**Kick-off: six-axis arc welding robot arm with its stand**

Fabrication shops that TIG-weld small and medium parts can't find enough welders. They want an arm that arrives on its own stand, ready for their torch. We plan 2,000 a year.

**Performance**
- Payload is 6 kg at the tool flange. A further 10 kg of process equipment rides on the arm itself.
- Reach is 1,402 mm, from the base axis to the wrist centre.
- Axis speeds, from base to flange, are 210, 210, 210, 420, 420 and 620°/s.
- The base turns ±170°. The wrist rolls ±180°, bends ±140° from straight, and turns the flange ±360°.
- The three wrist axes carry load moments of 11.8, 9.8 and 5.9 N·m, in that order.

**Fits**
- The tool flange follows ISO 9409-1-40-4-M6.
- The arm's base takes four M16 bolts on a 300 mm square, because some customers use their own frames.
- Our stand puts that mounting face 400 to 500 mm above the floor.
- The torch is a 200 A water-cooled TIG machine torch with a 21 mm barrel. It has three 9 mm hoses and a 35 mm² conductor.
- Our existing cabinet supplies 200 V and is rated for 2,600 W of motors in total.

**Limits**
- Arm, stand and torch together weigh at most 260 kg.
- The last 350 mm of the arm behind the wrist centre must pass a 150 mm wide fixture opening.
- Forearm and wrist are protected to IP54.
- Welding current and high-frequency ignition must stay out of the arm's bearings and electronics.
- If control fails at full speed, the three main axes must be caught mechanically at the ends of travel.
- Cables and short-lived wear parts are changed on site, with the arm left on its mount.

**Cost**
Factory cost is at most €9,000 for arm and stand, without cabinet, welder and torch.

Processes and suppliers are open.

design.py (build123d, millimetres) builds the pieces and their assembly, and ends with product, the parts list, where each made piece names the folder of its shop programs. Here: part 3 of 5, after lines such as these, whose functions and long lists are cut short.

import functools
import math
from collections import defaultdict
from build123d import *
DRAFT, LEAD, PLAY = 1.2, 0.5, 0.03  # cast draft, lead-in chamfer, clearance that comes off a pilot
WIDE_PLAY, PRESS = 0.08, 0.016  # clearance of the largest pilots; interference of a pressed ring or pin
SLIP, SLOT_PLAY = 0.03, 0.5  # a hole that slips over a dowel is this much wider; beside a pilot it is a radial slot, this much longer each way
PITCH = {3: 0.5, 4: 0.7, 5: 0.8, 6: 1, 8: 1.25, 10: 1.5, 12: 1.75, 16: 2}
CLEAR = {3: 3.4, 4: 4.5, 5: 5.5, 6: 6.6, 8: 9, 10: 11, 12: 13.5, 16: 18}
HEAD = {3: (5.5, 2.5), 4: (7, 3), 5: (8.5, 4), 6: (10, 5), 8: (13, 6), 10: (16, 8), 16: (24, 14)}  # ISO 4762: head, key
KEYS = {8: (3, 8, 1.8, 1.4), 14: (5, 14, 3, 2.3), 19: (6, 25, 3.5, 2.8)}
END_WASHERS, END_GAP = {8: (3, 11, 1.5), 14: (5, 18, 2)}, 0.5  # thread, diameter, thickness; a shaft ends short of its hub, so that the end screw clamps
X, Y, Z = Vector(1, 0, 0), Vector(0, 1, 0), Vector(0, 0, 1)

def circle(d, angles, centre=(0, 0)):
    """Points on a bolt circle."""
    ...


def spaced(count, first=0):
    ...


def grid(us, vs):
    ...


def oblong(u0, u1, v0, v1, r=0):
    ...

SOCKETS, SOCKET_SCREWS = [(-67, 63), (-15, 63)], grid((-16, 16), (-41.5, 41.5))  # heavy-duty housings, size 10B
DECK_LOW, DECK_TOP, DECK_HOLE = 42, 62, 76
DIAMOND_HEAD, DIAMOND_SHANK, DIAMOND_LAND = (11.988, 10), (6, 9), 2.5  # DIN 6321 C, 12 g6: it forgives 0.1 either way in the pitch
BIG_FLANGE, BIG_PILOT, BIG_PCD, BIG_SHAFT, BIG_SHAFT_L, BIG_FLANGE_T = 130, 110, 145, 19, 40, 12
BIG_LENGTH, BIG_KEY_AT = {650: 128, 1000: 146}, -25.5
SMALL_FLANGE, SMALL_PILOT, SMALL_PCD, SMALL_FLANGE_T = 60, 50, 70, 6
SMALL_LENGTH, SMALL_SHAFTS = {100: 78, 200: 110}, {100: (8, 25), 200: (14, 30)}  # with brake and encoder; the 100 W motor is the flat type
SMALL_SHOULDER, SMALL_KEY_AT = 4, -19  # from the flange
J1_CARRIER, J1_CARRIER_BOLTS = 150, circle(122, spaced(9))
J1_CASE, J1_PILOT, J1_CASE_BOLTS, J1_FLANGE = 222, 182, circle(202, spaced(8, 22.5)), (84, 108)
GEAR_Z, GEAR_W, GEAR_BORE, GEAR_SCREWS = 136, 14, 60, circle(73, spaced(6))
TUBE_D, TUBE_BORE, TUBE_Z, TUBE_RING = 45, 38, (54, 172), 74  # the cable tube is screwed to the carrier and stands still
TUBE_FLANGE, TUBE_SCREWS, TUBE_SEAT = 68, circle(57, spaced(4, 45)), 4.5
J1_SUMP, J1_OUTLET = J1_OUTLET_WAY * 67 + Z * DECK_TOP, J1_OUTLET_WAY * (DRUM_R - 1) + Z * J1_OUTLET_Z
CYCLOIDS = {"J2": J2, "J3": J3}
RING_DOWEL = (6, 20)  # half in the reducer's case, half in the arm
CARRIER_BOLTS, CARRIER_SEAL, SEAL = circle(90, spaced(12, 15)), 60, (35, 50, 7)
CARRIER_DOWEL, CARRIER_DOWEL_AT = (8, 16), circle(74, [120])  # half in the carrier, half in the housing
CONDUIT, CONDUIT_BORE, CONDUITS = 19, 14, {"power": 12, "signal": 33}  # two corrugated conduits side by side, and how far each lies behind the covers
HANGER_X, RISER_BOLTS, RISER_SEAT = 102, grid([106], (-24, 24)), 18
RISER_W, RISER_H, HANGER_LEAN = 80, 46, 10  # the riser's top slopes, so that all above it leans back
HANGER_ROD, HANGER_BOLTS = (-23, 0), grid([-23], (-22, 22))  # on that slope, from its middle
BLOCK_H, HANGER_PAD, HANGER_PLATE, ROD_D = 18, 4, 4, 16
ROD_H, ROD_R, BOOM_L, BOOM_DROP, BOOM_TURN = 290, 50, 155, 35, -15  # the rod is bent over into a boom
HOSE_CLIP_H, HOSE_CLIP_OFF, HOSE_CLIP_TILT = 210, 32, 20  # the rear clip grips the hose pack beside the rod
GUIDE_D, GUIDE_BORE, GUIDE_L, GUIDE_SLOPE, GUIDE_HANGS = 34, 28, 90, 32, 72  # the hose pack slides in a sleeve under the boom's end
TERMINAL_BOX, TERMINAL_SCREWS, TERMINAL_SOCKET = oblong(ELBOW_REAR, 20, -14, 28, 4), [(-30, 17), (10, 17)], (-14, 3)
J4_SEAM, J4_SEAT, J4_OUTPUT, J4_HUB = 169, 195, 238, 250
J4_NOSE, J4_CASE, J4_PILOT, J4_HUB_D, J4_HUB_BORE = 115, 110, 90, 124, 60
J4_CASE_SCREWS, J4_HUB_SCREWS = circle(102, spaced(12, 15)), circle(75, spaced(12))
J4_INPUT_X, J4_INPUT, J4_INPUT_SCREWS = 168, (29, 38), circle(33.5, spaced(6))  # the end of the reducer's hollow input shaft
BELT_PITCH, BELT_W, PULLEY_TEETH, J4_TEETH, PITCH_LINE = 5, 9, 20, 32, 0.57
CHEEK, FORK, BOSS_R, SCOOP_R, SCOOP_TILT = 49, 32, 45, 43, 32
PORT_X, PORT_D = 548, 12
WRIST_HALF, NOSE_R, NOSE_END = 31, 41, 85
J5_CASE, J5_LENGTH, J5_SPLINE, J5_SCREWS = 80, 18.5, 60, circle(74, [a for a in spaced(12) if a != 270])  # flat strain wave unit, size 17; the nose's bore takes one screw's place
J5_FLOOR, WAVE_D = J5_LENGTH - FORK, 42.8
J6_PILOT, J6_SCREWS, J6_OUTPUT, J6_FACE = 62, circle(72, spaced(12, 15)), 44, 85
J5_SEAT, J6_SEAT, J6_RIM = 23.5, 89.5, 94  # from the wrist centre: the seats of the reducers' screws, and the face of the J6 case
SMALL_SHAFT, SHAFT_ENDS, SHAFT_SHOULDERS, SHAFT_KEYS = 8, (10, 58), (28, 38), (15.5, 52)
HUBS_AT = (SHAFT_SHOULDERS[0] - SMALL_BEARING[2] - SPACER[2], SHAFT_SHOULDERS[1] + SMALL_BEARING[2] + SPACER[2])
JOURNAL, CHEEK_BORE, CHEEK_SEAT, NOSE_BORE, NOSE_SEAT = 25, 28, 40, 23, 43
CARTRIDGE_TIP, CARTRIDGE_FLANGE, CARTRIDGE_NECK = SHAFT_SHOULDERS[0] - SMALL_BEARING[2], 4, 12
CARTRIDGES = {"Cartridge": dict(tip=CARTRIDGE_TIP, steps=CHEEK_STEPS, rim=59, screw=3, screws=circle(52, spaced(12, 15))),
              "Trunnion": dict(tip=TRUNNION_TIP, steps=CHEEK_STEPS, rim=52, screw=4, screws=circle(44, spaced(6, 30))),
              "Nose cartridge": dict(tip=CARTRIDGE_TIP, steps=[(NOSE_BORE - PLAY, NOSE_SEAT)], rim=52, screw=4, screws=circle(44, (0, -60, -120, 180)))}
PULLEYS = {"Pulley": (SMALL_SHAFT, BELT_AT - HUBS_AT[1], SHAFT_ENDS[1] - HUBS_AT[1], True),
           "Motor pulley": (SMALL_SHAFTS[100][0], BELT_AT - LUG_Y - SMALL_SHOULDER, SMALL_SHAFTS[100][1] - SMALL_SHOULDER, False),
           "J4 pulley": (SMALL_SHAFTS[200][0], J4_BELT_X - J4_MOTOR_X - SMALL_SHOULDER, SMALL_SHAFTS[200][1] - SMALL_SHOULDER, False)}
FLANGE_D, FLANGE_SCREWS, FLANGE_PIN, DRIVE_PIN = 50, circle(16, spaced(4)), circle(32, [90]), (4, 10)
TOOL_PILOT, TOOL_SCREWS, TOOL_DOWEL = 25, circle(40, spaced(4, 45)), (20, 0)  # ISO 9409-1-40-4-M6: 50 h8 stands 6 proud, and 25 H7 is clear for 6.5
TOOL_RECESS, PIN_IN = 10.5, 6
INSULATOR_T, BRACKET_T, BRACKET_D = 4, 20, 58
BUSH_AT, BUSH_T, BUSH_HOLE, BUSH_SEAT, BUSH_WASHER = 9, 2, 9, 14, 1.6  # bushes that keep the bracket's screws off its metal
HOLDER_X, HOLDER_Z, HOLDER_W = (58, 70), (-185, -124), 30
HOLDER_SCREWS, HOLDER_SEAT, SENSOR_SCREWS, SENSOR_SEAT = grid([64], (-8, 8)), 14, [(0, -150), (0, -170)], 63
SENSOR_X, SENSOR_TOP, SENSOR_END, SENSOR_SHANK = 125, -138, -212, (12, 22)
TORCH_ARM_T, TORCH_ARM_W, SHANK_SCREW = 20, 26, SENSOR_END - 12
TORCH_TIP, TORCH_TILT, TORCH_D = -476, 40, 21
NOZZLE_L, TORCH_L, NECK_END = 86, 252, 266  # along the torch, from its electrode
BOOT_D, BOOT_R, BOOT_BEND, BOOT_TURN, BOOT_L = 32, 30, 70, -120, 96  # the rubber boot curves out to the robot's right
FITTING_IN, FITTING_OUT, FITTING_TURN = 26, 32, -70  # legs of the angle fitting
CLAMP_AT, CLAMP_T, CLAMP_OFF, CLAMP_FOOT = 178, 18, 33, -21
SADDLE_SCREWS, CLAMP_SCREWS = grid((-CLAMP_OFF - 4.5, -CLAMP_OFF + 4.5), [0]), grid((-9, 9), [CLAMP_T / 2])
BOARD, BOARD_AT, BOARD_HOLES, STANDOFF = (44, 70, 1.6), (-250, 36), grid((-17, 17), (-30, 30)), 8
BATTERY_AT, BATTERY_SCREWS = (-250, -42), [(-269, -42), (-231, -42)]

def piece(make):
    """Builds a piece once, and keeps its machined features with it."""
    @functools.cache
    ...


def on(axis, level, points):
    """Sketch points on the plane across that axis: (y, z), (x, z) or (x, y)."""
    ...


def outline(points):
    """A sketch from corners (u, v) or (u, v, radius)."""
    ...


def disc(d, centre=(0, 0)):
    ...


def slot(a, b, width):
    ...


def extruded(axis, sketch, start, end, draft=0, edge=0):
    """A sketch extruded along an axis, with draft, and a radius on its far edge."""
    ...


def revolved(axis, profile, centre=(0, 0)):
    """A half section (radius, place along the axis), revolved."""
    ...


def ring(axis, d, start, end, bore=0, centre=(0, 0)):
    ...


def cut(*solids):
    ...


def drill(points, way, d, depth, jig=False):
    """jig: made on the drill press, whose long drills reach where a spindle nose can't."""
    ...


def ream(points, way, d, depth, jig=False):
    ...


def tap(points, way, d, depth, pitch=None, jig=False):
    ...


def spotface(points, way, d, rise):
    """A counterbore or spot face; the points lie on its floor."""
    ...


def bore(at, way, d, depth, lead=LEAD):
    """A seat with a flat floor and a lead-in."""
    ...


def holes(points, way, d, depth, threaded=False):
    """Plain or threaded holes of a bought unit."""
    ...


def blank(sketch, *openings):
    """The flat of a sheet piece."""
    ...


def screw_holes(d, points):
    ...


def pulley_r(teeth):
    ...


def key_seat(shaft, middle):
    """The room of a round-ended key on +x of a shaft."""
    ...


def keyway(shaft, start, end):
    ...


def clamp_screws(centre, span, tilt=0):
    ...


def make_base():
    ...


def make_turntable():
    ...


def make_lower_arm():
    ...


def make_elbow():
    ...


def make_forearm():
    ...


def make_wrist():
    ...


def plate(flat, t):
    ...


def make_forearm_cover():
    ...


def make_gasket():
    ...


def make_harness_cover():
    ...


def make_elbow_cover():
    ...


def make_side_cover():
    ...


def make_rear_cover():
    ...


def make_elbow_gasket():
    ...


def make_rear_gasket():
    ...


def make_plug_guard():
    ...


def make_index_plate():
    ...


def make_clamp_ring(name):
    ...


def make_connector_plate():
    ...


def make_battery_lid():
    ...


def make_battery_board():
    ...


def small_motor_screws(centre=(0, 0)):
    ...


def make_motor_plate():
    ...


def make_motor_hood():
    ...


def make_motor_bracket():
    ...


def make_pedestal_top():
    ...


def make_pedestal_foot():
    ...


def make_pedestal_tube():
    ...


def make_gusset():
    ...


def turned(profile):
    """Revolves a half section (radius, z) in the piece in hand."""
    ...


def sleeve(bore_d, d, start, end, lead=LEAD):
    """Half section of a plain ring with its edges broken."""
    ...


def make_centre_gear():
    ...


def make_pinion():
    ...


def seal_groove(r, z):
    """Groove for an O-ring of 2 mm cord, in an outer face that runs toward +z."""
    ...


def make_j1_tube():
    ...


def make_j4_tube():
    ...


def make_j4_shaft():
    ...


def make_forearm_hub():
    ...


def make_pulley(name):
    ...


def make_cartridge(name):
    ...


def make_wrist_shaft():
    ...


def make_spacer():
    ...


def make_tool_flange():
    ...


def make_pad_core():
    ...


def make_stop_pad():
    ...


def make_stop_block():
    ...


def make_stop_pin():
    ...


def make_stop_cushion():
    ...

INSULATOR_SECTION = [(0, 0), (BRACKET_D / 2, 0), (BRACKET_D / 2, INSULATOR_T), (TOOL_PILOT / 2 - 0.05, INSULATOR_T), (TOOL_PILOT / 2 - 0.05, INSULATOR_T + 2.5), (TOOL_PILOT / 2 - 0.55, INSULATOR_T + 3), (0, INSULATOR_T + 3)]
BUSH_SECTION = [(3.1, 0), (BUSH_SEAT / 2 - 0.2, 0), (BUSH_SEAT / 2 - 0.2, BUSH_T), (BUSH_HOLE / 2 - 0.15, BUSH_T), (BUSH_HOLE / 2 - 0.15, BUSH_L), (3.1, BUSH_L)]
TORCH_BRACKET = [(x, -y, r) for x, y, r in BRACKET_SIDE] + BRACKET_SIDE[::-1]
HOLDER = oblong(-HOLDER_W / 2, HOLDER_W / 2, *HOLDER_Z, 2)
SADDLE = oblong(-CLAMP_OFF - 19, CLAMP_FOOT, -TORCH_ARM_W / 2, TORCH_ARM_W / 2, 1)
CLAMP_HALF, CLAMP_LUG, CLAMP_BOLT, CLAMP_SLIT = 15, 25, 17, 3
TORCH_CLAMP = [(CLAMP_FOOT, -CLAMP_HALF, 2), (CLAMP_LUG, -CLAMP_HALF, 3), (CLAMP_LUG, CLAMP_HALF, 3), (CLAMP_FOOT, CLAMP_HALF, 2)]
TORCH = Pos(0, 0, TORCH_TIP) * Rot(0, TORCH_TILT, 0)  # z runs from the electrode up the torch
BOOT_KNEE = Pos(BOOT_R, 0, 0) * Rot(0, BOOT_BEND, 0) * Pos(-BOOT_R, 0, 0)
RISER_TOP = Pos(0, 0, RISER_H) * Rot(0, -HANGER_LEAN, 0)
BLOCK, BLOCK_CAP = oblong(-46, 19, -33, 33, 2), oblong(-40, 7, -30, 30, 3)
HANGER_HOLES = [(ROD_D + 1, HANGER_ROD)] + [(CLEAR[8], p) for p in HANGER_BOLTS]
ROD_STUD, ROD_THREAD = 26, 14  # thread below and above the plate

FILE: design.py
ROD_BENDS = [(ROD_STUD + ROD_H, 90 + HANGER_LEAN), (BOOM_L, 90)]  # a straight, and the bend that follows it
GUIDE_SECTION = [(GUIDE_BORE / 2 + 1.5, 0), (GUIDE_D / 2, 0), (GUIDE_D / 2, GUIDE_L - 1), (GUIDE_D / 2 - LEAD, GUIDE_L), (GUIDE_BORE / 2 + 1.5, GUIDE_L), (GUIDE_BORE / 2, GUIDE_L - 8), (GUIDE_BORE / 2, 8)]


@piece
def make_insulator():
    with BuildPart() as part:
        turned(INSULATOR_SECTION)
        drill(on("z", 0, TOOL_SCREWS + [TOOL_DOWEL]), -Z, CLEAR[6], INSULATOR_T + 1)
    return part.part


@piece
def make_insulating_bush():
    with BuildPart() as part:
        turned(BUSH_SECTION)
    return part.part


@piece
def make_torch_bracket():
    with BuildPart() as part:
        extrude(outline(TORCH_BRACKET), BRACKET_T, dir=Z)
        spotface(on("z", BUSH_AT + BUSH_T, TOOL_SCREWS), -Z, BUSH_SEAT, BUSH_AT + BUSH_T)
        drill(on("z", BRACKET_T, TOOL_SCREWS), Z, BUSH_HOLE, BRACKET_T + 0.5)
        spotface(on("z", HOLDER_SEAT, HOLDER_SCREWS), Z, 9.5, BRACKET_T - HOLDER_SEAT)
        drill(on("z", HOLDER_SEAT, HOLDER_SCREWS), Z, CLEAR[5], HOLDER_SEAT + 0.5)
        ream([(*TOOL_DOWEL, BRACKET_T)], Z, 6 + SLIP, 6)
    return part.part


@piece
def make_sensor_holder():
    with BuildPart() as part:
        add(extruded("x", HOLDER, *HOLDER_X))
        tap(on("z", HOLDER_Z[1], HOLDER_SCREWS), Z, 5, 13)
        spotface(on("x", SENSOR_SEAT, SENSOR_SCREWS), -X, 9.5, SENSOR_SEAT - HOLDER_X[0])
        drill(on("x", SENSOR_SEAT, SENSOR_SCREWS), -X, CLEAR[5], HOLDER_X[1] - SENSOR_SEAT + 1)
    return part.part


def torch_arm_outline():
    """Upright under the sensor, then alongside the torch."""
    half, slope = TORCH_ARM_T / 2, math.tan(math.radians(TORCH_TILT))
    back, front = [(TORCH * Pos(-CLAMP_OFF + u, 0, CLAMP_AT + CLAMP_T)).position for u in (-half, half)]
    knee = lambda p, x: (x, p.Z + (x - p.X) / slope, 9)
    return [(SENSOR_X - half, SENSOR_END, 1), knee(back, SENSOR_X - half), (back.X, back.Z, 1), (front.X, front.Z, 1), knee(front, SENSOR_X + half), (SENSOR_X + half, SENSOR_END, 1)]


@piece
def make_torch_arm():
    with BuildPart() as part:
        add(extruded("y", torch_arm_outline(), -TORCH_ARM_W / 2, TORCH_ARM_W / 2))
        ream([(SENSOR_X, 0, SENSOR_END)], Z, SENSOR_SHANK[0], SENSOR_SHANK[1] + 2)
        tap([(SENSOR_X, -TORCH_ARM_W / 2, SHANK_SCREW)], -Y, 6, 10)
        tap([(TORCH * Pos(*p, CLAMP_AT + CLAMP_T)).position for p in SADDLE_SCREWS], -TORCH.z_axis.direction, 4, 14)
    return part.part


@piece
def make_torch_saddle():
    with BuildPart() as part:
        extrude(outline(SADDLE), CLAMP_T, dir=Z)
        drill(on("z", CLAMP_T, SADDLE_SCREWS), Z, CLEAR[4], CLAMP_T + 1)
        drill(on("x", CLAMP_FOOT, CLAMP_SCREWS), X, CLEAR[4], CLAMP_FOOT - SADDLE[0][0] + 0.5)
    return part.part


@piece
def make_torch_clamp():
    with BuildPart() as part:
        extrude(outline(TORCH_CLAMP), CLAMP_T, dir=Z)
        bore((0, 0, CLAMP_T), Z, TORCH_D, CLAMP_T + 1)
        tap(on("x", CLAMP_FOOT, CLAMP_SCREWS), -X, 4, 10.5)
        cut(extruded("z", oblong(0, CLAMP_LUG + 1, -CLAMP_SLIT / 2, CLAMP_SLIT / 2), 0, CLAMP_T))
        drill([(CLAMP_BOLT, -CLAMP_HALF, CLAMP_T / 2)], -Y, CLEAR[5], CLAMP_HALF - 0.5)
        tap([(CLAMP_BOLT, CLAMP_SLIT / 2, CLAMP_T / 2)], -Y, 5, 12)
    return part.part


@piece
def make_hanger_riser():
    half, bolts = RISER_W / 2, [(x - HANGER_X, y) for x, y in RISER_BOLTS]
    rise = half * math.tan(math.radians(HANGER_LEAN))
    with BuildPart() as part:
        add(extruded("y", [(-half, 0), (half, 0), (half, RISER_H + rise), (-half, RISER_H - rise)], -half, half))
        spotface(on("z", RISER_SEAT, bolts), Z, 15, RISER_H - RISER_SEAT + 3)
        drill(on("z", RISER_SEAT, bolts), Z, CLEAR[8], RISER_SEAT + 0.5)
        tap([(RISER_TOP * Pos(*p)).position for p in HANGER_BOLTS], RISER_TOP.z_axis.direction, 8, 17, jig=True)
    return part.part


@piece
def make_hanger_block():
    with BuildPart() as part:
        extrude(outline(BLOCK), BLOCK_H, dir=Z)
        drill(on("z", BLOCK_H, HANGER_BOLTS), Z, CLEAR[8], BLOCK_H + 1)
        tap([(*HANGER_ROD, BLOCK_H)], Z, ROD_D, BLOCK_H + 4)
    return part.part


def hanger_blank():
    return blank(BLOCK_CAP, *[disc(d, p) for d, p in HANGER_HOLES])


@piece
def make_hanger_pad():
    with BuildPart() as part:
        extrude(outline(BLOCK_CAP), HANGER_PAD, dir=Z)
        for d, centre in HANGER_HOLES:
            drill([(*centre, HANGER_PAD)], Z, d, HANGER_PAD + 1)
    return part.part


@piece
def make_hanger_plate():
    return plate(hanger_blank(), HANGER_PLATE)


def rod_legs():
    """Where each straight of the hanger rod begins; z runs along it."""
    legs = [Pos(0, 0, -ROD_STUD)]
    for straight, angle in ROD_BENDS:
        legs.append(legs[-1] * Pos(ROD_R, 0, straight) * Rot(0, angle, 0) * Pos(-ROD_R, 0, 0))
    return legs


ROD_END = rod_legs()[-1] * Pos(0, 0, BOOM_DROP)


@piece
def make_hanger_rod():
    with BuildPart() as part:
        for leg, (straight, angle) in zip(rod_legs(), ROD_BENDS):
            add(leg * ring("z", ROD_D, 0, straight))
            revolve(leg * Pos(0, 0, straight) * disc(ROD_D), (leg * Pos(ROD_R, 0, straight)).y_axis, angle)
        add(ROD_END * ring("z", ROD_D, -BOOM_DROP, 0))
        tap([ROD_END.position], ROD_END.z_axis.direction, 8, 12, jig=True)
        tap([(0, -ROD_D / 2, HOSE_CLIP_H)], -Y, 6, ROD_D + 3, jig=True)
    return part.part


@piece
def make_hose_guide():
    with BuildPart() as part:
        turned(GUIDE_SECTION)
    return part.part


# ---------------------------------------------------------------- bought units, to catalogue sizes
def octagon(flats, corners):
    a, b = flats / 2, corners / math.sqrt(2) - flats / 2
    return [(a, -b), (a, b), (b, a), (-b, a), (-a, b), (-a, -b), (-b, -a), (b, -a)]


def big_sockets(watts):
    """Mouths of a large motor's power and encoder sockets; both look toward its flange."""
    return Vector(76, 16, BIG_LENGTH[watts] - 40), Vector(71, -30, BIG_LENGTH[watts] - 20)


def big_frame():
    """Section of a large motor, with its corners relieved for the flange screws."""
    return blank(octagon(126, 152), *[slot(*circle(BIG_PCD, [a]), *circle(BIG_PCD + 40, [a]), 17) for a in spaced(4, 45)])


@piece
def make_big_stator(watts):
    end = BIG_LENGTH[watts] - 46
    with BuildPart() as part:
        add(extruded("z", octagon(BIG_FLANGE, 164), 0, BIG_FLANGE_T))
        add(extruded("z", big_frame(), BIG_FLANGE_T, end))
        turned([(0, -6), ((BIG_PILOT - PLAY) / 2, -6), *seal_groove((BIG_PILOT - PLAY) / 2, -3.2), ((BIG_PILOT - PLAY) / 2, 0), (0, 0)])
        cut(ring("z", 25.1, -6, end), ring("z", 71, 14, end))
        holes(on("z", 0, circle(BIG_PCD, spaced(4, 45))), -Z, CLEAR[8], BIG_FLANGE_T)
    return part.part


@piece
def make_big_brake(watts):
    start, power = BIG_LENGTH[watts] - 46, big_sockets(watts)[0]
    with BuildPart() as part:
        add(extruded("z", big_frame(), start, start + 24))
        add(extruded("z", oblong(55, power.X + 11, power.Y - 11, power.Y + 11, 5), power.Z, power.Z + 17))
        cut(ring("z", 25.1, start, start + 24), ring("z", 86, start + 8, start + 14))
    return part.part


@piece
def make_big_encoder(watts):
    start, signal = BIG_LENGTH[watts] - 22, big_sockets(watts)[1]
    with BuildPart() as part:
        add(extruded("z", [(-50, -40, 12), (40, -42, 6), (62, -38, 6), (62, 38, 6), (40, 42, 6), (-50, 40, 12)], start, start + 22, 0, 3))
        add(extruded("z", oblong(55, signal.X + 8, signal.Y - 8, signal.Y + 8, 4), signal.Z, signal.Z + 16))
        cut(ring("z", 25.1, start, start + 6), ring("z", 48, start + 6, start + 12))
    return part.part


@piece
def make_big_rotor(watts):
    """Shaft with its magnets, brake disc and code disc."""
    end, r = BIG_LENGTH[watts] - 46, BIG_SHAFT / 2 - 0.005
    with BuildPart() as part:
        turned([(0, -BIG_SHAFT_L), (r - LEAD, -BIG_SHAFT_L), (r, LEAD - BIG_SHAFT_L), (r, -10), (12.5, -10), (12.5, 14.05), (35, 14.05), (35, end - 0.05), (12.5, end - 0.05), (12.5, end + 9), (42, end + 9), (42, end + 13), (12.5, end + 13),
                (12.5, end + 32), (22, end + 32), (22, end + 34), (0, end + 34)])
        cut(key_seat(BIG_SHAFT, BIG_KEY_AT))
        holes([(0, 0, -BIG_SHAFT_L)], -Z, 6, 18, threaded=True)
    return part.part


@piece
def make_key(shaft):
    with BuildPart() as part:
        add(key_seat(shaft, 0))
    return part.part


def small_sockets(watts):
    """Mouths of a small motor's sockets: power with brake looks along -y, and the encoder along +y."""
    return Vector(-36, 6, SMALL_LENGTH[watts] - 35), Vector(-34, -6, SMALL_LENGTH[watts] - 14)


def small_frame():
    """Section of a small motor, with its corners relieved for the flange screws."""
    half = SMALL_FLANGE / 2
    return blank(oblong(-half, half, -half, half), *[outline(oblong(20, 40, 20, 40, 4.5)).rotate(Axis.Z, a) for a in spaced(4)])


@piece
def make_small_stator(watts):
    half, end = SMALL_FLANGE / 2, SMALL_LENGTH[watts] - 46
    with BuildPart() as part:
        add(extruded("z", oblong(-half, half, -half, half, 4), 0, SMALL_FLANGE_T))
        add(extruded("z", small_frame(), SMALL_FLANGE_T, end))
        add(ring("z", SMALL_PILOT - PLAY, -3, 0))
        cut(ring("z", SMALL_SHAFTS[watts][0] + 3.1, -3, end), ring("z", 29, 8, end))
        holes(on("z", 0, small_motor_screws()), -Z, CLEAR[4], SMALL_FLANGE_T)
    return part.part


@piece
def make_small_brake(watts):
    start, power = SMALL_LENGTH[watts] - 46, small_sockets(watts)[0]
    with BuildPart() as part:
        add(extruded("z", small_frame(), start, start + 22))
        add(extruded("y", oblong(power.X - 5, -25, power.Z - 7, power.Z + 7, 1), power.Y, power.Y + 10))
        cut(ring("z", SMALL_SHAFTS[watts][0] + 3.1, start, start + 22), ring("z", 42, start + 8, start + 12))
    return part.part


@piece
def make_small_encoder(watts):
    start, signal = SMALL_LENGTH[watts] - 24, small_sockets(watts)[1]
    with BuildPart() as part:
        add(extruded("z", disc(48), start, start + 24, 0, 3))
        add(extruded("y", oblong(signal.X - 3.5, -17, signal.Z - 9, signal.Z + 9, 1), signal.Y, signal.Y - 8))
        cut(ring("z", SMALL_SHAFTS[watts][0] + 3.1, start, start + 10), ring("z", 30, start + 10, start + 14))
    return part.part


@piece
def make_small_rotor(watts):
    """Shaft with its magnets, brake disc and code disc."""
    (d, out), end = SMALL_SHAFTS[watts], SMALL_LENGTH[watts] - 46
    r, core, thread = d / 2 - 0.005, d / 2 + 1.5, END_WASHERS[d][0]
    with BuildPart() as part:
        turned([(0, -out), (r - LEAD, -out), (r, LEAD - out), (r, -SMALL_SHOULDER), (core, -SMALL_SHOULDER), (core, 8.05), (14, 8.05), (14, end - 0.05), (core, end - 0.05),
                (core, end + 9), (20, end + 9), (20, end + 11), (core, end + 11), (core, end + 33), (14, end + 33), (14, end + 34), (0, end + 34)])
        cut(key_seat(d, SMALL_KEY_AT))
        holes([(0, 0, -out)], -Z, thread, 2 * thread + 1, threaded=True)
    return part.part


def flipped(points):
    return points[::-1]


@piece
def make_j1_case():
    (low, high), pilot, inner = J1_FLANGE, (J1_PILOT - WIDE_PLAY) / 2, J1_CARRIER / 2 + 0.05
    with BuildPart() as part:
        turned([(inner, 68), (pilot, 68), (pilot, low), (J1_CASE / 2, low), (J1_CASE / 2, high), (pilot, high), *seal_groove(pilot, high + 7), (pilot, 123), (pilot - 1, 124), (inner, 124), (inner, 112), (84, 112), (84, 80), (inner, 80)])
        holes(on("z", low, J1_CASE_BOLTS), -Z, CLEAR[10], high - low)
    return part.part


@piece
def make_j1_carrier():
    r = (J1_CARRIER - WIDE_PLAY) / 2
    with BuildPart() as part:
        turned([(TUBE_D / 2 + 1, DECK_TOP), (r - LEAD, DECK_TOP), (r, DECK_TOP + LEAD), (r, 80.05), (83.9, 80.05), (83.9, 112), (r, 112), (r, 130), (42.05, 130), (42.05, 100), (TUBE_D / 2, 100), (TUBE_D / 2, DECK_TOP + 2)])
        cut(ring("z", 92, 106, 114))
        holes(on("z", DECK_TOP, J1_CARRIER_BOLTS), -Z, 10, 20, threaded=True)
        holes(on("z", DECK_TOP, TUBE_SCREWS), -Z, 4, 9, threaded=True)
        holes([J1_SUMP], -Z, 6, 130 - DECK_TOP)  # the grease's way past cranks and discs
    return part.part


@piece
def make_j1_input():
    pilot = (GEAR_BORE - PLAY) / 2
    with BuildPart() as part:
        turned([(25, 101), (42, 101), (42, 106), (45.9, 106), (45.9, 113.95), (42, 113.95), (42, GEAR_Z), (pilot, GEAR_Z), (pilot, GEAR_Z + 7.5), (pilot - LEAD, GEAR_Z + 8), (25, GEAR_Z + 8)])
        holes(on("z", GEAR_Z, GEAR_SCREWS), Z, 5, 14, threaded=True)
    return part.part


@piece
def make_cycloid_case(name):
    j = CYCLOIDS[name]
    pilot, inner, front, back = (j["pilot"] - WIDE_PLAY) / 2, j["carrier"] / 2 + 0.05, j["arm"] - 8, j["seat"] - 14
    with BuildPart() as part:
        add(revolved("y", [(inner, front + 3), (14, front + 3), (14, front + 12), (10.05, front + 12), (10.05, front),  # end cover, which bears the input gear
                           (pilot - LEAD, front), (pilot, front + LEAD), *seal_groove(pilot, j["arm"] - 4), (pilot, j["arm"]), (j["case"] / 2, j["arm"]), (j["case"] / 2, j["back"]), (pilot, j["back"]), (pilot, back),
                           (inner, back), (inner, j["back"]), (inner + 6, j["back"]), (inner + 6, j["arm"]), (inner, j["arm"])]))
        holes(on("y", front, circle(76, spaced(6))), -Y, 20, 3)
        holes(on("y", j["arm"], j["ring"]), -Y, 6, j["back"] - j["arm"], threaded=True)
        holes(on("y", j["arm"], j["dowel"]), -Y, RING_DOWEL[0], RING_DOWEL[1] / 2)
    return part.part

@piece
def make_cycloid_carrier(name):
    j = CYCLOIDS[name]
    r, front, hub = (j["carrier"] - WIDE_PLAY) / 2, j["arm"] - 4, min(j["motor"] - 52, j["seat"] - 2)
    with BuildPart() as part:
        add(revolved("y", [(10.05, front + 9), (15, front + 9), (15, front), (r, front), (r, j["arm"] + 0.05), (r + 6, j["arm"] + 0.05), (r + 6, j["back"] - 0.05), (r, j["back"] - 0.05), (r, j["seat"] - LEAD), (r - LEAD, j["seat"]),
                           *[(q, y) for y, q in flipped(seal_groove(j["seat"], CARRIER_SEAL / 2 - 1))],  # the O-ring lies inside the bolt circle
                           (19, j["seat"]), (19, hub), (10.05, hub)]))
        holes(on("y", j["seat"], CARRIER_BOLTS), Y, j["bolt"], 22, threaded=True)
        holes(on("y", j["seat"], CARRIER_DOWEL_AT), Y, CARRIER_DOWEL[0], CARRIER_DOWEL[1] / 2)
    return part.part


def input_length(j):
    return j["motor"] - j["arm"] + 2


@piece
def make_cycloid_input(name):
    """The reducer's input gear, bored and keyed for the motor; z as on the motor."""
    end = -input_length(CYCLOIDS[name])
    with BuildPart() as part:
        turned([(3.3, end), (9, end), (10, end + 1), (10, -50), (SEAL[0] / 2 - 1.5, -50), (SEAL[0] / 2, -46), (SEAL[0] / 2, -10), (BIG_SHAFT / 2 + LEAD, -10), (BIG_SHAFT / 2, -10 - LEAD), (BIG_SHAFT / 2, -42), (3.3, -42)])
        cut(keyway(BIG_SHAFT, -42, -10))
    return part.part


@piece
def make_j4_case():
    pilot = (J4_PILOT - PLAY) / 2
    with BuildPart() as part:
        add(revolved("x", [(19.05, J4_SEAT - 7), (pilot - LEAD, J4_SEAT - 7), (pilot, J4_SEAT - 6.5), (pilot, J4_SEAT), (J4_CASE / 2, J4_SEAT), (J4_CASE / 2, J4_SEAT + 21), (42.55, J4_SEAT + 21), (42.55, J4_SEAT + 16),
                           (46, J4_SEAT + 16), (46, J4_SEAT + 6), (23, J4_SEAT + 6), (23, J4_SEAT), (19.05, J4_SEAT)]))
        holes(on("x", J4_SEAT, J4_CASE_SCREWS), -X, CLEAR[4], 21)
    return part.part


@piece
def make_j4_output():
    pilot = (J4_HUB_BORE - PLAY) / 2
    with BuildPart() as part:
        add(revolved("x", [(31, J4_SEAT + 6.05), (45.9, J4_SEAT + 6.05), (45.9, J4_SEAT + 15.95), (42.5, J4_SEAT + 15.95), (42.5, J4_OUTPUT), (pilot, J4_OUTPUT), (pilot, J4_OUTPUT + 2.5), (pilot - LEAD, J4_OUTPUT + 3),
                           (13.05, J4_OUTPUT + 3), (13.05, J4_OUTPUT - 6), (31, J4_OUTPUT - 6)]))
        holes(on("x", J4_OUTPUT, J4_HUB_SCREWS), X, 4, 12, threaded=True)
    return part.part


@piece
def make_j4_wave():
    inner, r = J4_INPUT[0] / 2, (J4_INPUT[1] - PLAY) / 2
    with BuildPart() as part:
        add(revolved("x", [(inner, J4_INPUT_X), (r - LEAD, J4_INPUT_X), (r, J4_INPUT_X + LEAD), (r, J4_SEAT + 0.05), (22.5, J4_SEAT + 0.05), (22.5, 218), (30.9, 218), (30.9, J4_OUTPUT - 6.05), (inner, J4_OUTPUT - 6.05)]))
        holes(on("x", J4_INPUT_X, J4_INPUT_SCREWS), -X, 3, 6, threaded=True)
    return part.part


# The J5 and J6 reducers are drawn along z, outward from the wrist centre.
@piece
def make_j5_case():
    floor, r, inner, wave = -J5_FLOOR, (J5_CASE - PLAY) / 2, J5_SPLINE / 2, WAVE_D / 2
    with BuildPart() as part:
        turned([(inner + 0.05, floor + 0.4), (wave + 0.5, floor + 0.4), (wave + 0.5, HUBS_AT[0]), (wave + 0.1, HUBS_AT[0]), (wave + 0.1, floor),  # the flexspline
                (r - LEAD, floor), (r, floor + LEAD), (r, J5_SEAT), (inner + 0.05, J5_SEAT), (inner + 0.05, floor + 8), (inner + 3, floor + 8), (inner + 3, floor + 3), (inner + 0.05, floor + 3)])
        holes(on("z", floor, J5_SCREWS), -Z, CLEAR[3], J5_SEAT - floor)
    return part.part


@piece
def make_j5_spline():
    floor, r, teeth, journal = -J5_FLOOR, J5_SPLINE / 2, WAVE_D / 2 + 0.6, JOURNAL / 2 + 0.01
    with BuildPart() as part:
        turned([(teeth, floor + 0.5), (r, floor + 0.5), (r, floor + 3.05), (r + 2.9, floor + 3.05), (r + 2.9, floor + 7.95), (r, floor + 7.95), (r, FORK),
                (14.5, FORK), (14.5, FORK - 1.5), (journal, FORK - 1.5), (journal, CARTRIDGE_TIP), (teeth, CARTRIDGE_TIP)])
        holes(on("z", FORK, CARTRIDGES["Cartridge"]["screws"]), Z, 3, 6, threaded=True)
    return part.part


@piece
def make_j5_wave():
    start, end, r = SHAFT_ENDS[0] - END_GAP, HUBS_AT[0], SMALL_SHAFT / 2
    with BuildPart() as part:
        turned([(r, start), (7, start), (7, 12), (9, 14.5), (WAVE_D / 2, 14.5), (WAVE_D / 2, end), (r + LEAD, end), (r, end - LEAD)])
        cut(keyway(SMALL_SHAFT, start, end))
    return part.part


@piece
def make_j6_case():
    pilot, inner = (J6_PILOT - PLAY) / 2, J6_OUTPUT / 2 + 0.05
    with BuildPart() as part:
        turned([(WAVE_D / 2 + 0.6, 64), (pilot - LEAD, 64), (pilot, 64.5), *seal_groove(pilot, 79), (pilot, NOSE_END), (NOSE_R + 1, NOSE_END), (NOSE_R + 1, J6_RIM - 1), (NOSE_R, J6_RIM), (FLANGE_D / 2 + 0.5, J6_RIM),
                (FLANGE_D / 2 + 0.5, J6_FACE - 2.5), (inner, J6_FACE - 2.5), (inner, 79), (26, 79), (26, 72), (WAVE_D / 2 + 0.1, 72), (WAVE_D / 2 + 0.1, 64.5)])
        holes(on("z", NOSE_END, J6_SCREWS), -Z, CLEAR[4], J6_RIM - NOSE_END)
        holes(on("z", J6_RIM, J6_SCREWS), Z, 7.5, J6_RIM - J6_SEAT)
    return part.part


@piece
def make_j6_output():
    r = (J6_OUTPUT - PLAY) / 2
    with BuildPart() as part:
        turned([(0, 72.05), (25.9, 72.05), (25.9, 78.95), (r, 78.95), (r, J6_FACE - LEAD), (r - LEAD, J6_FACE), (0, J6_FACE)])
        holes(on("z", J6_FACE, FLANGE_SCREWS), Z, 4, 10, threaded=True)
        holes([(u, -v, J6_FACE) for u, v in FLANGE_PIN], Z, DRIVE_PIN[0], PIN_IN)
    return part.part


@piece
def make_j6_wave():
    start, end, r = HUBS_AT[1], SHAFT_ENDS[1] + END_GAP, SMALL_SHAFT / 2
    with BuildPart() as part:
        turned([(r + LEAD, start), (9, start), (9, 65.5), (WAVE_D / 2, 65.5), (WAVE_D / 2, 71.5), (6.5, 71.5), (6.5, end), (r, end), (r, start + LEAD)])
        cut(keyway(SMALL_SHAFT, start, end))
    return part.part


MITRE_FRONT, MITRE_MESH = 8.6, 9  # one gear is turned by half a tooth


@piece
def make_mitre_gear():
    """Stock mitre gear, module 1, 20 teeth; the cone's apex is the origin."""
    cone, toe, back = 10 * math.sqrt(2), 0.7, HUBS_AT[0]
    flank = [(-1.5, 1.02), (-0.6, 0.88), (0, 0.73), (0.5, 0.55), (1, 0.3)]  # height over the pitch cone, half thickness
    heel = [Vector((cone + h) / math.sqrt(2), w, (cone - h) / math.sqrt(2)) for h, w in flank + [(h, -w) for h, w in flipped(flank)]]
    tooth = Solid.make_loft([Wire.make_polygon([p * f for p in heel]) for f in (0.995, toe + 0.005)], ruled=True)
    root = ((cone - 1.25) / math.sqrt(2), (cone + 1.25) / math.sqrt(2))
    with BuildPart() as part:
        turned([(4, MITRE_FRONT), (5.8, MITRE_FRONT), (root[0] * toe, root[1] * toe), root, (8, sum(root) - 8), (8, back), (4, back)])
        add([tooth.rotate(Axis.Z, a) for a in spaced(20)])
        cut(keyway(SMALL_SHAFT, MITRE_FRONT, back))
    return part.part


@piece
def make_belt(centres, teeth):
    """From the motor's pulley at the origin to the driven one on +x."""
    def band(grow):
        a, b = pulley_r(PULLEY_TEETH) + grow, pulley_r(teeth) + grow
        lean = 90 + math.degrees(math.asin((b - a) / centres))
        p, q = circle(2 * a, (lean, 180, -lean)), circle(2 * b, (-lean, 0, lean), (centres, 0))
        return Face(Wire([Edge.make_three_point_arc(*p), Edge.make_line(p[2], q[0]), Edge.make_three_point_arc(*q), Edge.make_line(q[2], p[0])]))
    spans = band(0).edges().filter_by(GeomType.LINE)
    cogs = [disc(3, tuple(span.position_at(s, PositionMode.LENGTH))[:2]) for span in spans for s in range(10, int(span.length) - 9, BELT_PITCH)]
    return plate(band(1.8).cut(band(0).cut(*cogs)).face(), BELT_W)


@piece
def make_ring(bore_d, d, height):
    with BuildPart() as part:
        turned(sleeve(bore_d, d, 0, height, 0.3))
    return part.part


@piece
def make_race(seat, split, width):
    """One ring of a ball bearing; the row of balls is a rib on the outer ring, in the raceway of the inner"""
    edge, crest = math.copysign(0.3, split - seat), split - 0.8
    with BuildPart() as part:
        turned([(seat / 2, 0.3), (seat / 2 + edge, 0), (split / 2, 0), (split / 2, 2), (crest / 2, 2.5), (crest / 2, width - 2.5), (split / 2, width - 2), (split / 2, width), (seat / 2 + edge, width), (seat / 2, width - 0.3)])
    return part.part


@piece
def make_lip_seal(track, seat, height):
    """Its lip runs on the track, inside or outside; lip and rubber jacket are drawn into what they press on."""
    out = math.copysign(1, seat - track)
    lip, jacket = track / 2 - 0.1 * out, seat / 2 + 0.12 * out
    with BuildPart() as part:
        turned([(lip + out, 0), (jacket, 0), (jacket, height), (jacket - 1.5 * out, height), (jacket - 1.5 * out, 1.5), (lip + 2 * out, 1.5), (lip + 2 * out, height - 1), (lip + 0.8 * out, height - 1), (lip, height - 2), (lip, height - 3)])
    return part.part


@piece
def make_o_ring(bore_d):
    with BuildPart() as part:
        Torus(bore_d / 2 + 1, 1)
    return part.part


def key_socket(across, top, depth):
    cut(extruded("z", circle(across / math.cos(math.radians(30)), spaced(6)), top - depth, top))


@piece
def make_screw(d, length):
    (head, key), tip = HEAD[d], min(0.12 * d, 0.6)
    with BuildPart() as part:
        turned([(0, -length), (d / 2 - tip, -length), (d / 2, tip - length), (d / 2, 0), (head / 2, 0), (head / 2, 0.9 * d), (head / 2 - 0.09 * d, d), (0, d)])
        key_socket(key, d, 0.55 * d)
    return part.part


@piece
def make_washer_screw(d, length, washer, thick):
    """The origin lies under its captive washer."""
    (head, key), tip = HEAD[d], thick - length
    with BuildPart() as part:
        turned([(0, tip), (d / 2 - 0.6, tip), (d / 2, tip + 0.6), (d / 2, 0), (washer / 2, 0), (washer / 2, thick), (head / 2, thick), (head / 2, thick + 0.9 * d), (head / 2 - 0.09 * d, thick + d), (0, thick + d)])
        key_socket(key, thick + d, 0.55 * d)
    return part.part


@piece
def make_set_screw(d, length):
    tip = min(0.12 * d, 0.6)
    with BuildPart() as part:
        turned([(0, -length), (d / 2 - tip, -length), (d / 2, tip - length), (d / 2, 0), (0, 0)])
        key_socket(d / 2, 0, 0.39 * length)
    return part.part


@piece
def make_lock_nut():
    with BuildPart() as part:
        extrude(outline(circle(24 / math.cos(math.radians(30)), spaced(6))), 8, dir=Z)
        add(revolved("z", [(ROD_D / 2, 0), (11.9, 0), (14, 1.6), (14, 6.4), (11.9, 8), (ROD_D / 2, 8)]), mode=Mode.INTERSECT)
    return part.part


@piece
def make_diamond_pin():
    """Its lands face along y; the round pin lies along x."""
    (d, height), shank, land = DIAMOND_HEAD, (DIAMOND_SHANK[0] + PRESS) / 2, DIAMOND_LAND / 2
    with BuildPart() as part:
        turned([(0, -DIAMOND_SHANK[1]), (shank - LEAD, -DIAMOND_SHANK[1]), (shank, 1 - DIAMOND_SHANK[1]), (shank, 0), (d / 2, 0), (d / 2, height - 2.4), (d / 2 - 0.7, height), (0, height)])
        cut(*[extruded("z", [(u * land, v * 5.87), (u * 4.6, 0), (u * d, 0), (u * land, v * d)], 0, height) for u, v in grid((-1, 1), (-1, 1))])
    return part.part


@piece
def make_dowel(d, length):
    r = d / 2 + 0.006  # m6
    with BuildPart() as part:
        turned([(0, 0), (0.4 * d, 0), (r, d / 10), (r, length - d / 10), (0.4 * d, length), (0, length)])
    return part.part


@piece
def make_standoff():
    return plate(blank(disc(4.2 + PRESS), disc(3)), STANDOFF)


@piece
def make_grommet(bore_d, d, panel):
    i, o = bore_d / 2, d / 2
    with BuildPart() as part:
        turned([(i, -panel - 2), (o - 0.2, -panel - 2), (o + 0.8, -panel), (o, -panel), (o, 0), (o + 2, 0), (o + 1.5, 2), (i, 2)])
    return part.part


@piece
def make_blind_plug():
    with BuildPart() as part:
        turned([(0, -5), (PORT_D / 2 - 1, -5), (PORT_D / 2 + 0.15, -4), (PORT_D / 2 + 0.15, 0), (PORT_D / 2 + 1.8, 0), (PORT_D / 2 + 1.5, 2), (0, 2.5)])
    return part.part


@piece
def make_conduit_clamp(span):
    with BuildPart() as part:
        add(extruded("y", oblong(-span / 2 - 4.5, span / 2 + 4.5, -sum(CONDUITS.values()), 0, 1), -7, 7))
        cut(*[ring("y", CONDUIT, -7, 7, 0, (0, -depth)) for depth in CONDUITS.values()])
        holes(on("z", 0, clamp_screws((0, 0), span)), Z, 5, 12, threaded=True)
    return part.part


def clip_centre(bundle):
    """From a P-clip's screw to the middle of its loop."""
    return bundle / 2 + 7, 0, bundle / 2 + 1.5


@piece
def make_p_clip(bundle):
    x, _, z = clip_centre(bundle)
    with BuildPart() as part:
        add([extruded("z", [(-5.5, -5.5, 4), (x, -5.5), (x, 5.5), (-5.5, 5.5, 4)], 0, 1.4), ring("y", bundle + 2.8, -6, 6, bundle, (x, z))])
        holes([(0, 0, 0)], -Z, CLEAR[4], 2)
    return part.part


@piece
def make_bulkhead():
    with BuildPart() as part:
        add([extruded("z", oblong(-21.5, 21.5, -46.5, 46.5, 4), 0, 4), extruded("z", oblong(-20, 20, -35, 35, 4), 4, 29), extruded("z", oblong(-17, 17, -32, 32, 3), -10, 0)])
        holes(on("z", 4, SOCKET_SCREWS), Z, CLEAR[4], 4)
        cut(*[extruded("z", oblong(-10, 10, side * 34.5, side * 36), 20, 23) for side in (-1, 1)])
    return part.part


HOOD_GLAND = Vector(0, -56, 78)


@piece
def make_plug_hood():
    with BuildPart() as part:
        add(extruded("x", [(-38, 17), (38, 17), (38, 66, 8), (-5, 101, 8), (-38, 101, 4)], -23, 23) - extruded("z", oblong(-20.1, 20.1, -35.1, 35.1, 4), 0, 29))
        add(ring("y", 28, HOOD_GLAND.Y, -30, 0, (0, HOOD_GLAND.Z)))
        add([extruded("z", oblong(-9, 9, side * 34.6, side * 36), 20.1, 22.9) for side in (-1, 1)])
    return part.part


@piece
def make_battery():
    with BuildPart() as part:
        add([extruded("z", oblong(-24, 24, -8, 8, 3), 0, -8), extruded("y", oblong(-15.5, 15.5, -18, 0, 6), -28, 28)])
        holes([(x - BATTERY_AT[0], y - BATTERY_AT[1], 0) for x, y in BATTERY_SCREWS], Z, 3, 8, threaded=True)
    return part.part


@piece
def make_terminal_box():
    with BuildPart() as part:
        extrude(outline(TERMINAL_BOX), 22, dir=Z)
        add(ring("z", 10, 22, 27, 0, TERMINAL_SOCKET))
        holes(on("z", 22, TERMINAL_SCREWS), Z, CLEAR[4], 22)
    return part.part


@piece
def make_terminal_lid():
    return plate(blank(TERMINAL_BOX, disc(11, TERMINAL_SOCKET), *screw_holes(4, TERMINAL_SCREWS)), 2)


@piece
def make_shock_sensor():
    foot = HOLDER_X[1] - SENSOR_X
    with BuildPart() as part:
        turned([(0, -195), (21, -195), (21, -189), (19, -188), (19, -184), (23, -181), (23, -170), (25, -169), (25, -160), (23, -159), (23, SENSOR_TOP - 7), (17, SENSOR_TOP), (0, SENSOR_TOP)])
        add(extruded("y", [(foot, -187, 1), (foot + 36, -187, 26), (foot + 36, -133, 26), (foot, -133, 1)], -18, 18))  # mounting cheek
        add(extruded("x", oblong(-11, 11, -178, -146, 3), foot + 10, -12))
        holes(on("x", foot, SENSOR_SCREWS), -X, 5, 11, threaded=True)
    return part.part


@piece
def make_sensor_boot():
    r, end = (SENSOR_SHANK[0] - PLAY) / 2, SENSOR_END - SENSOR_SHANK[1]
    with BuildPart() as part:
        turned([(0, end), (r - 1, end), (r, end + 1), (r, SENSOR_END), (14, SENSOR_END), (14, -210), (17, -207), (15, -203), (20, -199), (19, -195), (0, -195)])
        cut(extruded("z", oblong(-r, r, -r - 1, 1 - SENSOR_SHANK[0] / 2), SHANK_SCREW - 5, SHANK_SCREW + 5))
    return part.part


@piece
def make_torch():
    r = (TORCH_D - 0.04) / 2
    with BuildPart() as part:
        turned([(0, -4), (1.2, 2), (1.2, 74), (6, 74), (6, NOZZLE_L + 4), (r, NOZZLE_L + 4), (r, 222), (9, 225), (9, TORCH_L - 3), (7, TORCH_L), (0, TORCH_L)])
    return part.part


@piece
def make_nozzle():
    with BuildPart() as part:
        turned([(4, 3), (5.5, 3), (7, 46), (TORCH_D / 2, 51), (TORCH_D / 2, NOZZLE_L), (6, NOZZLE_L), (6, 51), (4, 46)])
    return part.part


def hexagon(across):
    return circle(across / math.cos(math.radians(30)), spaced(6))


@piece
def make_torch_neck():
    with BuildPart() as part:
        add([ring("z", 10, TORCH_L, NECK_END), extruded("z", hexagon(13), TORCH_L, TORCH_L + 7)])
    return part.part


@piece
def make_torch_boot():
    r, end = BOOT_D / 2, BOOT_L - FITTING_IN
    with BuildPart() as part:
        revolve(disc(BOOT_D), Axis((BOOT_R, 0, 0), Y), BOOT_BEND)
        turned([(5, -5), (r - 6, -5), (r, 0), (5, 0)])
        add(BOOT_KNEE * revolved("z", [(0, 0), (r, 0), (r, 16, 30), (r - 2, 32, 30), (r - 2, end), (0, end)]))
    return part.part


@piece
def make_torch_fitting():
    """The insulated angle in which current, argon and water pass from the hose pack to the boot."""
    with BuildPart() as part:
        add(revolved("x", [(0, -36), (5, -36, 2), (20, -10, 10), (20, 16, 3), (0, 16)]))
        turned([(0, -FITTING_IN), (15.5, -FITTING_IN, 1), (15.5, 0), (0, 0)])
    return part.part


@piece
def make_torch_union():
    with BuildPart() as part:
        add([extruded("x", hexagon(32), 16, FITTING_OUT - 5), ring("x", 28, FITTING_OUT - 5, FITTING_OUT)])
    return part.part


CLIP_RING = Rot(-20, 0, 0)  # tipped toward its stud; the hose pack rises through it along z
GUIDE_RING = Pos(0, 0, -GUIDE_HANGS) * Rot(0, GUIDE_SLOPE, 0) * Pos(-10, 0, -5)  # under the boom's end; the hose pack runs down along x
GUIDE_SCREW = (0, GUIDE_D / 2 + 9, 4)


@piece
def make_hanger_clip():
    with BuildPart() as part:
        add([ring("y", 12, 16, HOSE_CLIP_OFF - ROD_D / 2), ring("y", 6, 16, HOSE_CLIP_OFF + 4)])
        add(CLIP_RING * revolved("z", [(12, -14), (19, -14, 3), (19, -6), (21, -6, 1), (21, 6, 1), (19, 6), (19, 14, 3), (12, 14)]))
    return part.part


@piece
def make_guide_clamp():
    ear = GUIDE_SCREW[1] + 5
    with BuildPart() as part:
        turned([(0, -52), (4, -52), (4, -30), (7, -28), (7, -18), (4, -16), (4, -5), (6.5, -5), (6.5, 0), (4, 0), (4, 10), (0, 10)])
        add([GUIDE_RING * ring("x", GUIDE_D + 8, -7, 7), GUIDE_RING * extruded("z", oblong(-5, 5, 0, ear, 2), -7, GUIDE_SCREW[2]), GUIDE_RING * ring("y", 14, -5, 5, 0, (0, GUIDE_D / 2 + 6))])
        cut(GUIDE_RING * ring("x", GUIDE_D, -20, 20), GUIDE_RING * extruded("z", oblong(-8, 8, 0, ear + 1), -1, 1))
        cut(GUIDE_RING * ring("z", CLEAR[4], 0, 5, 0, GUIDE_SCREW[:2]))
        holes([(GUIDE_RING * Pos(*GUIDE_SCREW[:2], -1)).position], GUIDE_RING.z_axis.direction, 4, 6.5, threaded=True)
    return part.part


# ---------------------------------------------------------------- pieces
CREAM, BLACK = "#e9ebd6 paint", "#17171a paint"
PIECES, SHAPES = {}, {}


def made(name, make, material, finish, **more):
    SHAPES[name], PIECES[name] = make, dict(folder=name.lower().replace(" ", "_"), material=material, finish=finish, **more)


def bought(name, sold_as, make, *sizes, **more):
    SHAPES[name], PIECES[name] = functools.partial(make, *sizes), dict(bought=sold_as, **more)
    return name


A356, AL, DC01, S235, C45 = "aluminium A356", "aluminium 6061-T6", "steel DC01", "mild steel S235", "steel C45"
made("Pedestal foot", make_pedestal_foot, S235, BLACK)
made("Pedestal tube", make_pedestal_tube, S235, BLACK)
made("Pedestal top", make_pedestal_top, S235, BLACK)
made("Gusset", make_gusset, S235, BLACK)
made("Base", make_base, "cast iron", CREAM)
made("Connector plate", make_connector_plate, S235, CREAM)
made("Battery lid", make_battery_lid, DC01, CREAM)
made("Battery board", make_battery_board, "FR4", "green plastic")
made("Turntable", make_turntable, A356, CREAM)
made("Centre gear", make_centre_gear, "alloy steel 42CrMo4", "steel")
made("Pinion", make_pinion, "alloy steel 42CrMo4", "steel")
made("J1 tube", make_j1_tube, C45, "blackened steel")
made("Stop block", make_stop_block, C45, "blackened steel")
made("Stop cushion", make_stop_cushion, "rubber NBR", "black rubber")  # 90 Shore A; it is renewed after a crash
made("Stop pin", make_stop_pin, S235, "zinc steel")  # hot-rolled bar, which bends without cracking; it is renewed after a crash
made("Motor hood", make_motor_hood, DC01, CREAM)
made("Side cover", make_side_cover, DC01, CREAM)
for axis_name in CYCLOIDS:
    made(f"{axis_name} clamp ring", functools.partial(make_clamp_ring, axis_name), C45, "blackened steel")
made("Lower arm", make_lower_arm, A356, CREAM)
made("Harness cover", make_harness_cover, DC01, CREAM)
made("Index plate", make_index_plate, DC01, "zinc steel")
made("Stop pad", make_stop_pad, "TPU", "#d6c45a plastic")
made("Pad core", make_pad_core, C45, "blackened steel")
made("Elbow", make_elbow, A356, CREAM)
made("Elbow cover", make_elbow_cover, DC01, CREAM)
made("Rear cover", make_rear_cover, DC01, CREAM)
made("Elbow gasket", make_elbow_gasket, "rubber NBR", "black rubber")
made("Rear gasket", make_rear_gasket, "rubber NBR", "black rubber")
made("Plug guard", make_plug_guard, S235, CREAM)
made("Motor bracket", make_motor_bracket, S235, "zinc steel")
made("J4 shaft", make_j4_shaft, C45, "blackened steel")
made("J4 tube", make_j4_tube, "acetal (POM)", "white plastic")
made("Forearm hub", make_forearm_hub, C45, "blackened steel")
made("Forearm", make_forearm, A356, CREAM)
made("Forearm cover", make_forearm_cover, "aluminium A380", CREAM)
made("Gasket", make_gasket, "rubber NBR", "black rubber")
made("Motor plate", make_motor_plate, S235, "zinc steel")
for pulley_name in PULLEYS:
    made(pulley_name, functools.partial(make_pulley, pulley_name), AL, "aluminium")
for cartridge_name in CARTRIDGES:
    made(cartridge_name, functools.partial(make_cartridge, cartridge_name), C45, "blackened steel")
made("Wrist shaft", make_wrist_shaft, C45, "blackened steel")
made("Spacer", make_spacer, C45, "blackened steel")
made("Wrist", make_wrist, A356, CREAM)
made("Tool flange", make_tool_flange, C45, "blackened steel")
made("Insulator", make_insulator, "phenolic laminate", "dark grey plastic")
made("Insulating bush", make_insulating_bush, "phenolic laminate", "dark grey plastic")
made("Torch bracket", make_torch_bracket, AL, "aluminium")
made("Sensor holder", make_sensor_holder, AL, "aluminium")
made("Torch arm", make_torch_arm, AL, "aluminium")
made("Torch saddle", make_torch_saddle, AL, BLACK)
made("Torch clamp", make_torch_clamp, AL, "aluminium")
made("Hanger riser", make_hanger_riser, AL, CREAM)
made("Hanger block", make_hanger_block, AL, BLACK)
made("Hanger pad", make_hanger_pad, "phenolic laminate", "#c8623c plastic")
made("Hanger plate", make_hanger_plate, S235, BLACK)
made("Hose guide", make_hose_guide, "acetal (POM)", "#8b909a plastic")
made("Hanger rod", make_hanger_rod, S235, BLACK, threads=[{"male": True, "d": ROD_D, "pitch": PITCH[ROD_D], "from": [0, 0, ROD_THREAD], "to": [0, 0, -ROD_STUD]}])

STEEL, RUBBER = dict(material="steel", finish="steel"), dict(material="rubber NBR", finish="black rubber")
MOTOR = dict(material="steel", finish=BLACK)
for watts, weights in ((650, (3900, 1300, 350, 1250)), (1000, (5100, 1300, 350, 1750))):
    for part_name, make, grams in zip(("stator", "brake", "encoder", "rotor"), (make_big_stator, make_big_brake, make_big_encoder, make_big_rotor), weights):
        bought(f"Servo {watts} W {part_name}", f"AC servo motor 200 V {watts} W, 2000 rpm rated and 4500 at most, 130 mm flange, with shaft seal, 24 V brake and absolute encoder", make, watts, grams=grams, **(STEEL if part_name == "rotor" else MOTOR))
for watts, kind, weights in ((100, "flat AC servo motor", (340, 250, 70, 130)), (200, "AC servo motor", (620, 420, 80, 280))):
    for part_name, make, grams in zip(("stator", "brake", "encoder", "rotor"), (make_small_stator, make_small_brake, make_small_encoder, make_small_rotor), weights):
        bought(f"Servo {watts} W {part_name}", f"{kind} 200 V {watts} W, 3000 rpm rated and 6000 at most, 60 mm flange, keyed and tapped shaft, {SMALL_LENGTH[watts]} long with 24 V brake and absolute encoder",
               make, watts, grams=grams, **(STEEL if part_name == "rotor" else MOTOR))

RATIOS = {"J1": 32.54, "J2": 121, "J3": 121, "J4": 50, "J5": 80, "J6": 50}
UNITS = {"J1": "hollow cycloidal reducer 32.54:1, 490 N m, with angular-contact main bearings and seal", "J2": "cycloidal reducer 121:1, 600 N m, with angular-contact main bearings and seal",
         "J3": "cycloidal reducer 121:1, 410 N m, with angular-contact main bearings and seal", "J4": "hollow strain wave reducer size 25, 50:1, with crossed roller bearing, sealed and greased for life",
         "J5": "flat strain wave reducer size 17, 80:1, with crossed roller bearing, 25 mm pilot bore and keyed 8 mm hub", "J6": "strain wave reducer size 17, 50:1, with crossed roller bearing, output seal and keyed 8 mm hub"}
bought("J1 reducer case", UNITS["J1"], make_j1_case, grams=4600, **STEEL)
bought("J1 reducer carrier", UNITS["J1"], make_j1_carrier, grams=8600, **STEEL)
bought("J1 reducer input", UNITS["J1"], make_j1_input, grams=1100, **STEEL)
for axis_name, weights in (("J2", (2600, 5700, 380)), ("J3", (2100, 4000, 330))):
    bought(f"{axis_name} reducer case", UNITS[axis_name], make_cycloid_case, axis_name, grams=weights[0], material="steel", finish=CREAM)
    bought(f"{axis_name} reducer carrier", UNITS[axis_name], make_cycloid_carrier, axis_name, grams=weights[1], **STEEL)
    bought(f"{axis_name} reducer input", UNITS[axis_name], make_cycloid_input, axis_name, grams=weights[2], **STEEL)
bought("J4 reducer case", UNITS["J4"], make_j4_case, grams=800, **STEEL)
bought("J4 reducer output", UNITS["J4"], make_j4_output, grams=850, **STEEL)
bought("J4 wave generator", UNITS["J4"], make_j4_wave, grams=450, **STEEL)
bought("J5 reducer case", UNITS["J5"], make_j5_case, grams=150, **STEEL)
bought("J5 circular spline", UNITS["J5"], make_j5_spline, grams=280, **STEEL)
bought("J5 wave generator", UNITS["J5"], make_j5_wave, grams=55, **STEEL)
bought("J6 reducer case", UNITS["J6"], make_j6_case, grams=430, material="steel", finish="blackened steel")
bought("J6 reducer output", UNITS["J6"], make_j6_output, grams=190, **STEEL)
bought("J6 wave generator", UNITS["J6"], make_j6_wave, grams=80, **STEEL)
bought("Mitre gear", "stock mitre gear, module 1, 20 teeth, hardened, bore 8 with 3 mm keyway", make_mitre_gear, **STEEL)
KEY_NAMES, END_WASHER_NAMES = {8: "Small key", 14: "J4 key", 19: "Key"}, {8: "Small end washer", 14: "J4 end washer"}
for shaft_d, (width, length, _, _) in KEYS.items():
    bought(KEY_NAMES[shaft_d], f"parallel key DIN 6885 A {width}x{width}x{length}", make_key, shaft_d, **STEEL)
for shaft_d, (thread, d, thick) in END_WASHERS.items():
    bought(END_WASHER_NAMES[shaft_d], f"shaft end washer {CLEAR[thread]}x{d}x{thick}", make_ring, CLEAR[thread], d, thick, **STEEL)
bought("End washer", "shaft end washer 6.6x26x3", make_ring, 6.6, 26, 3, **STEEL)
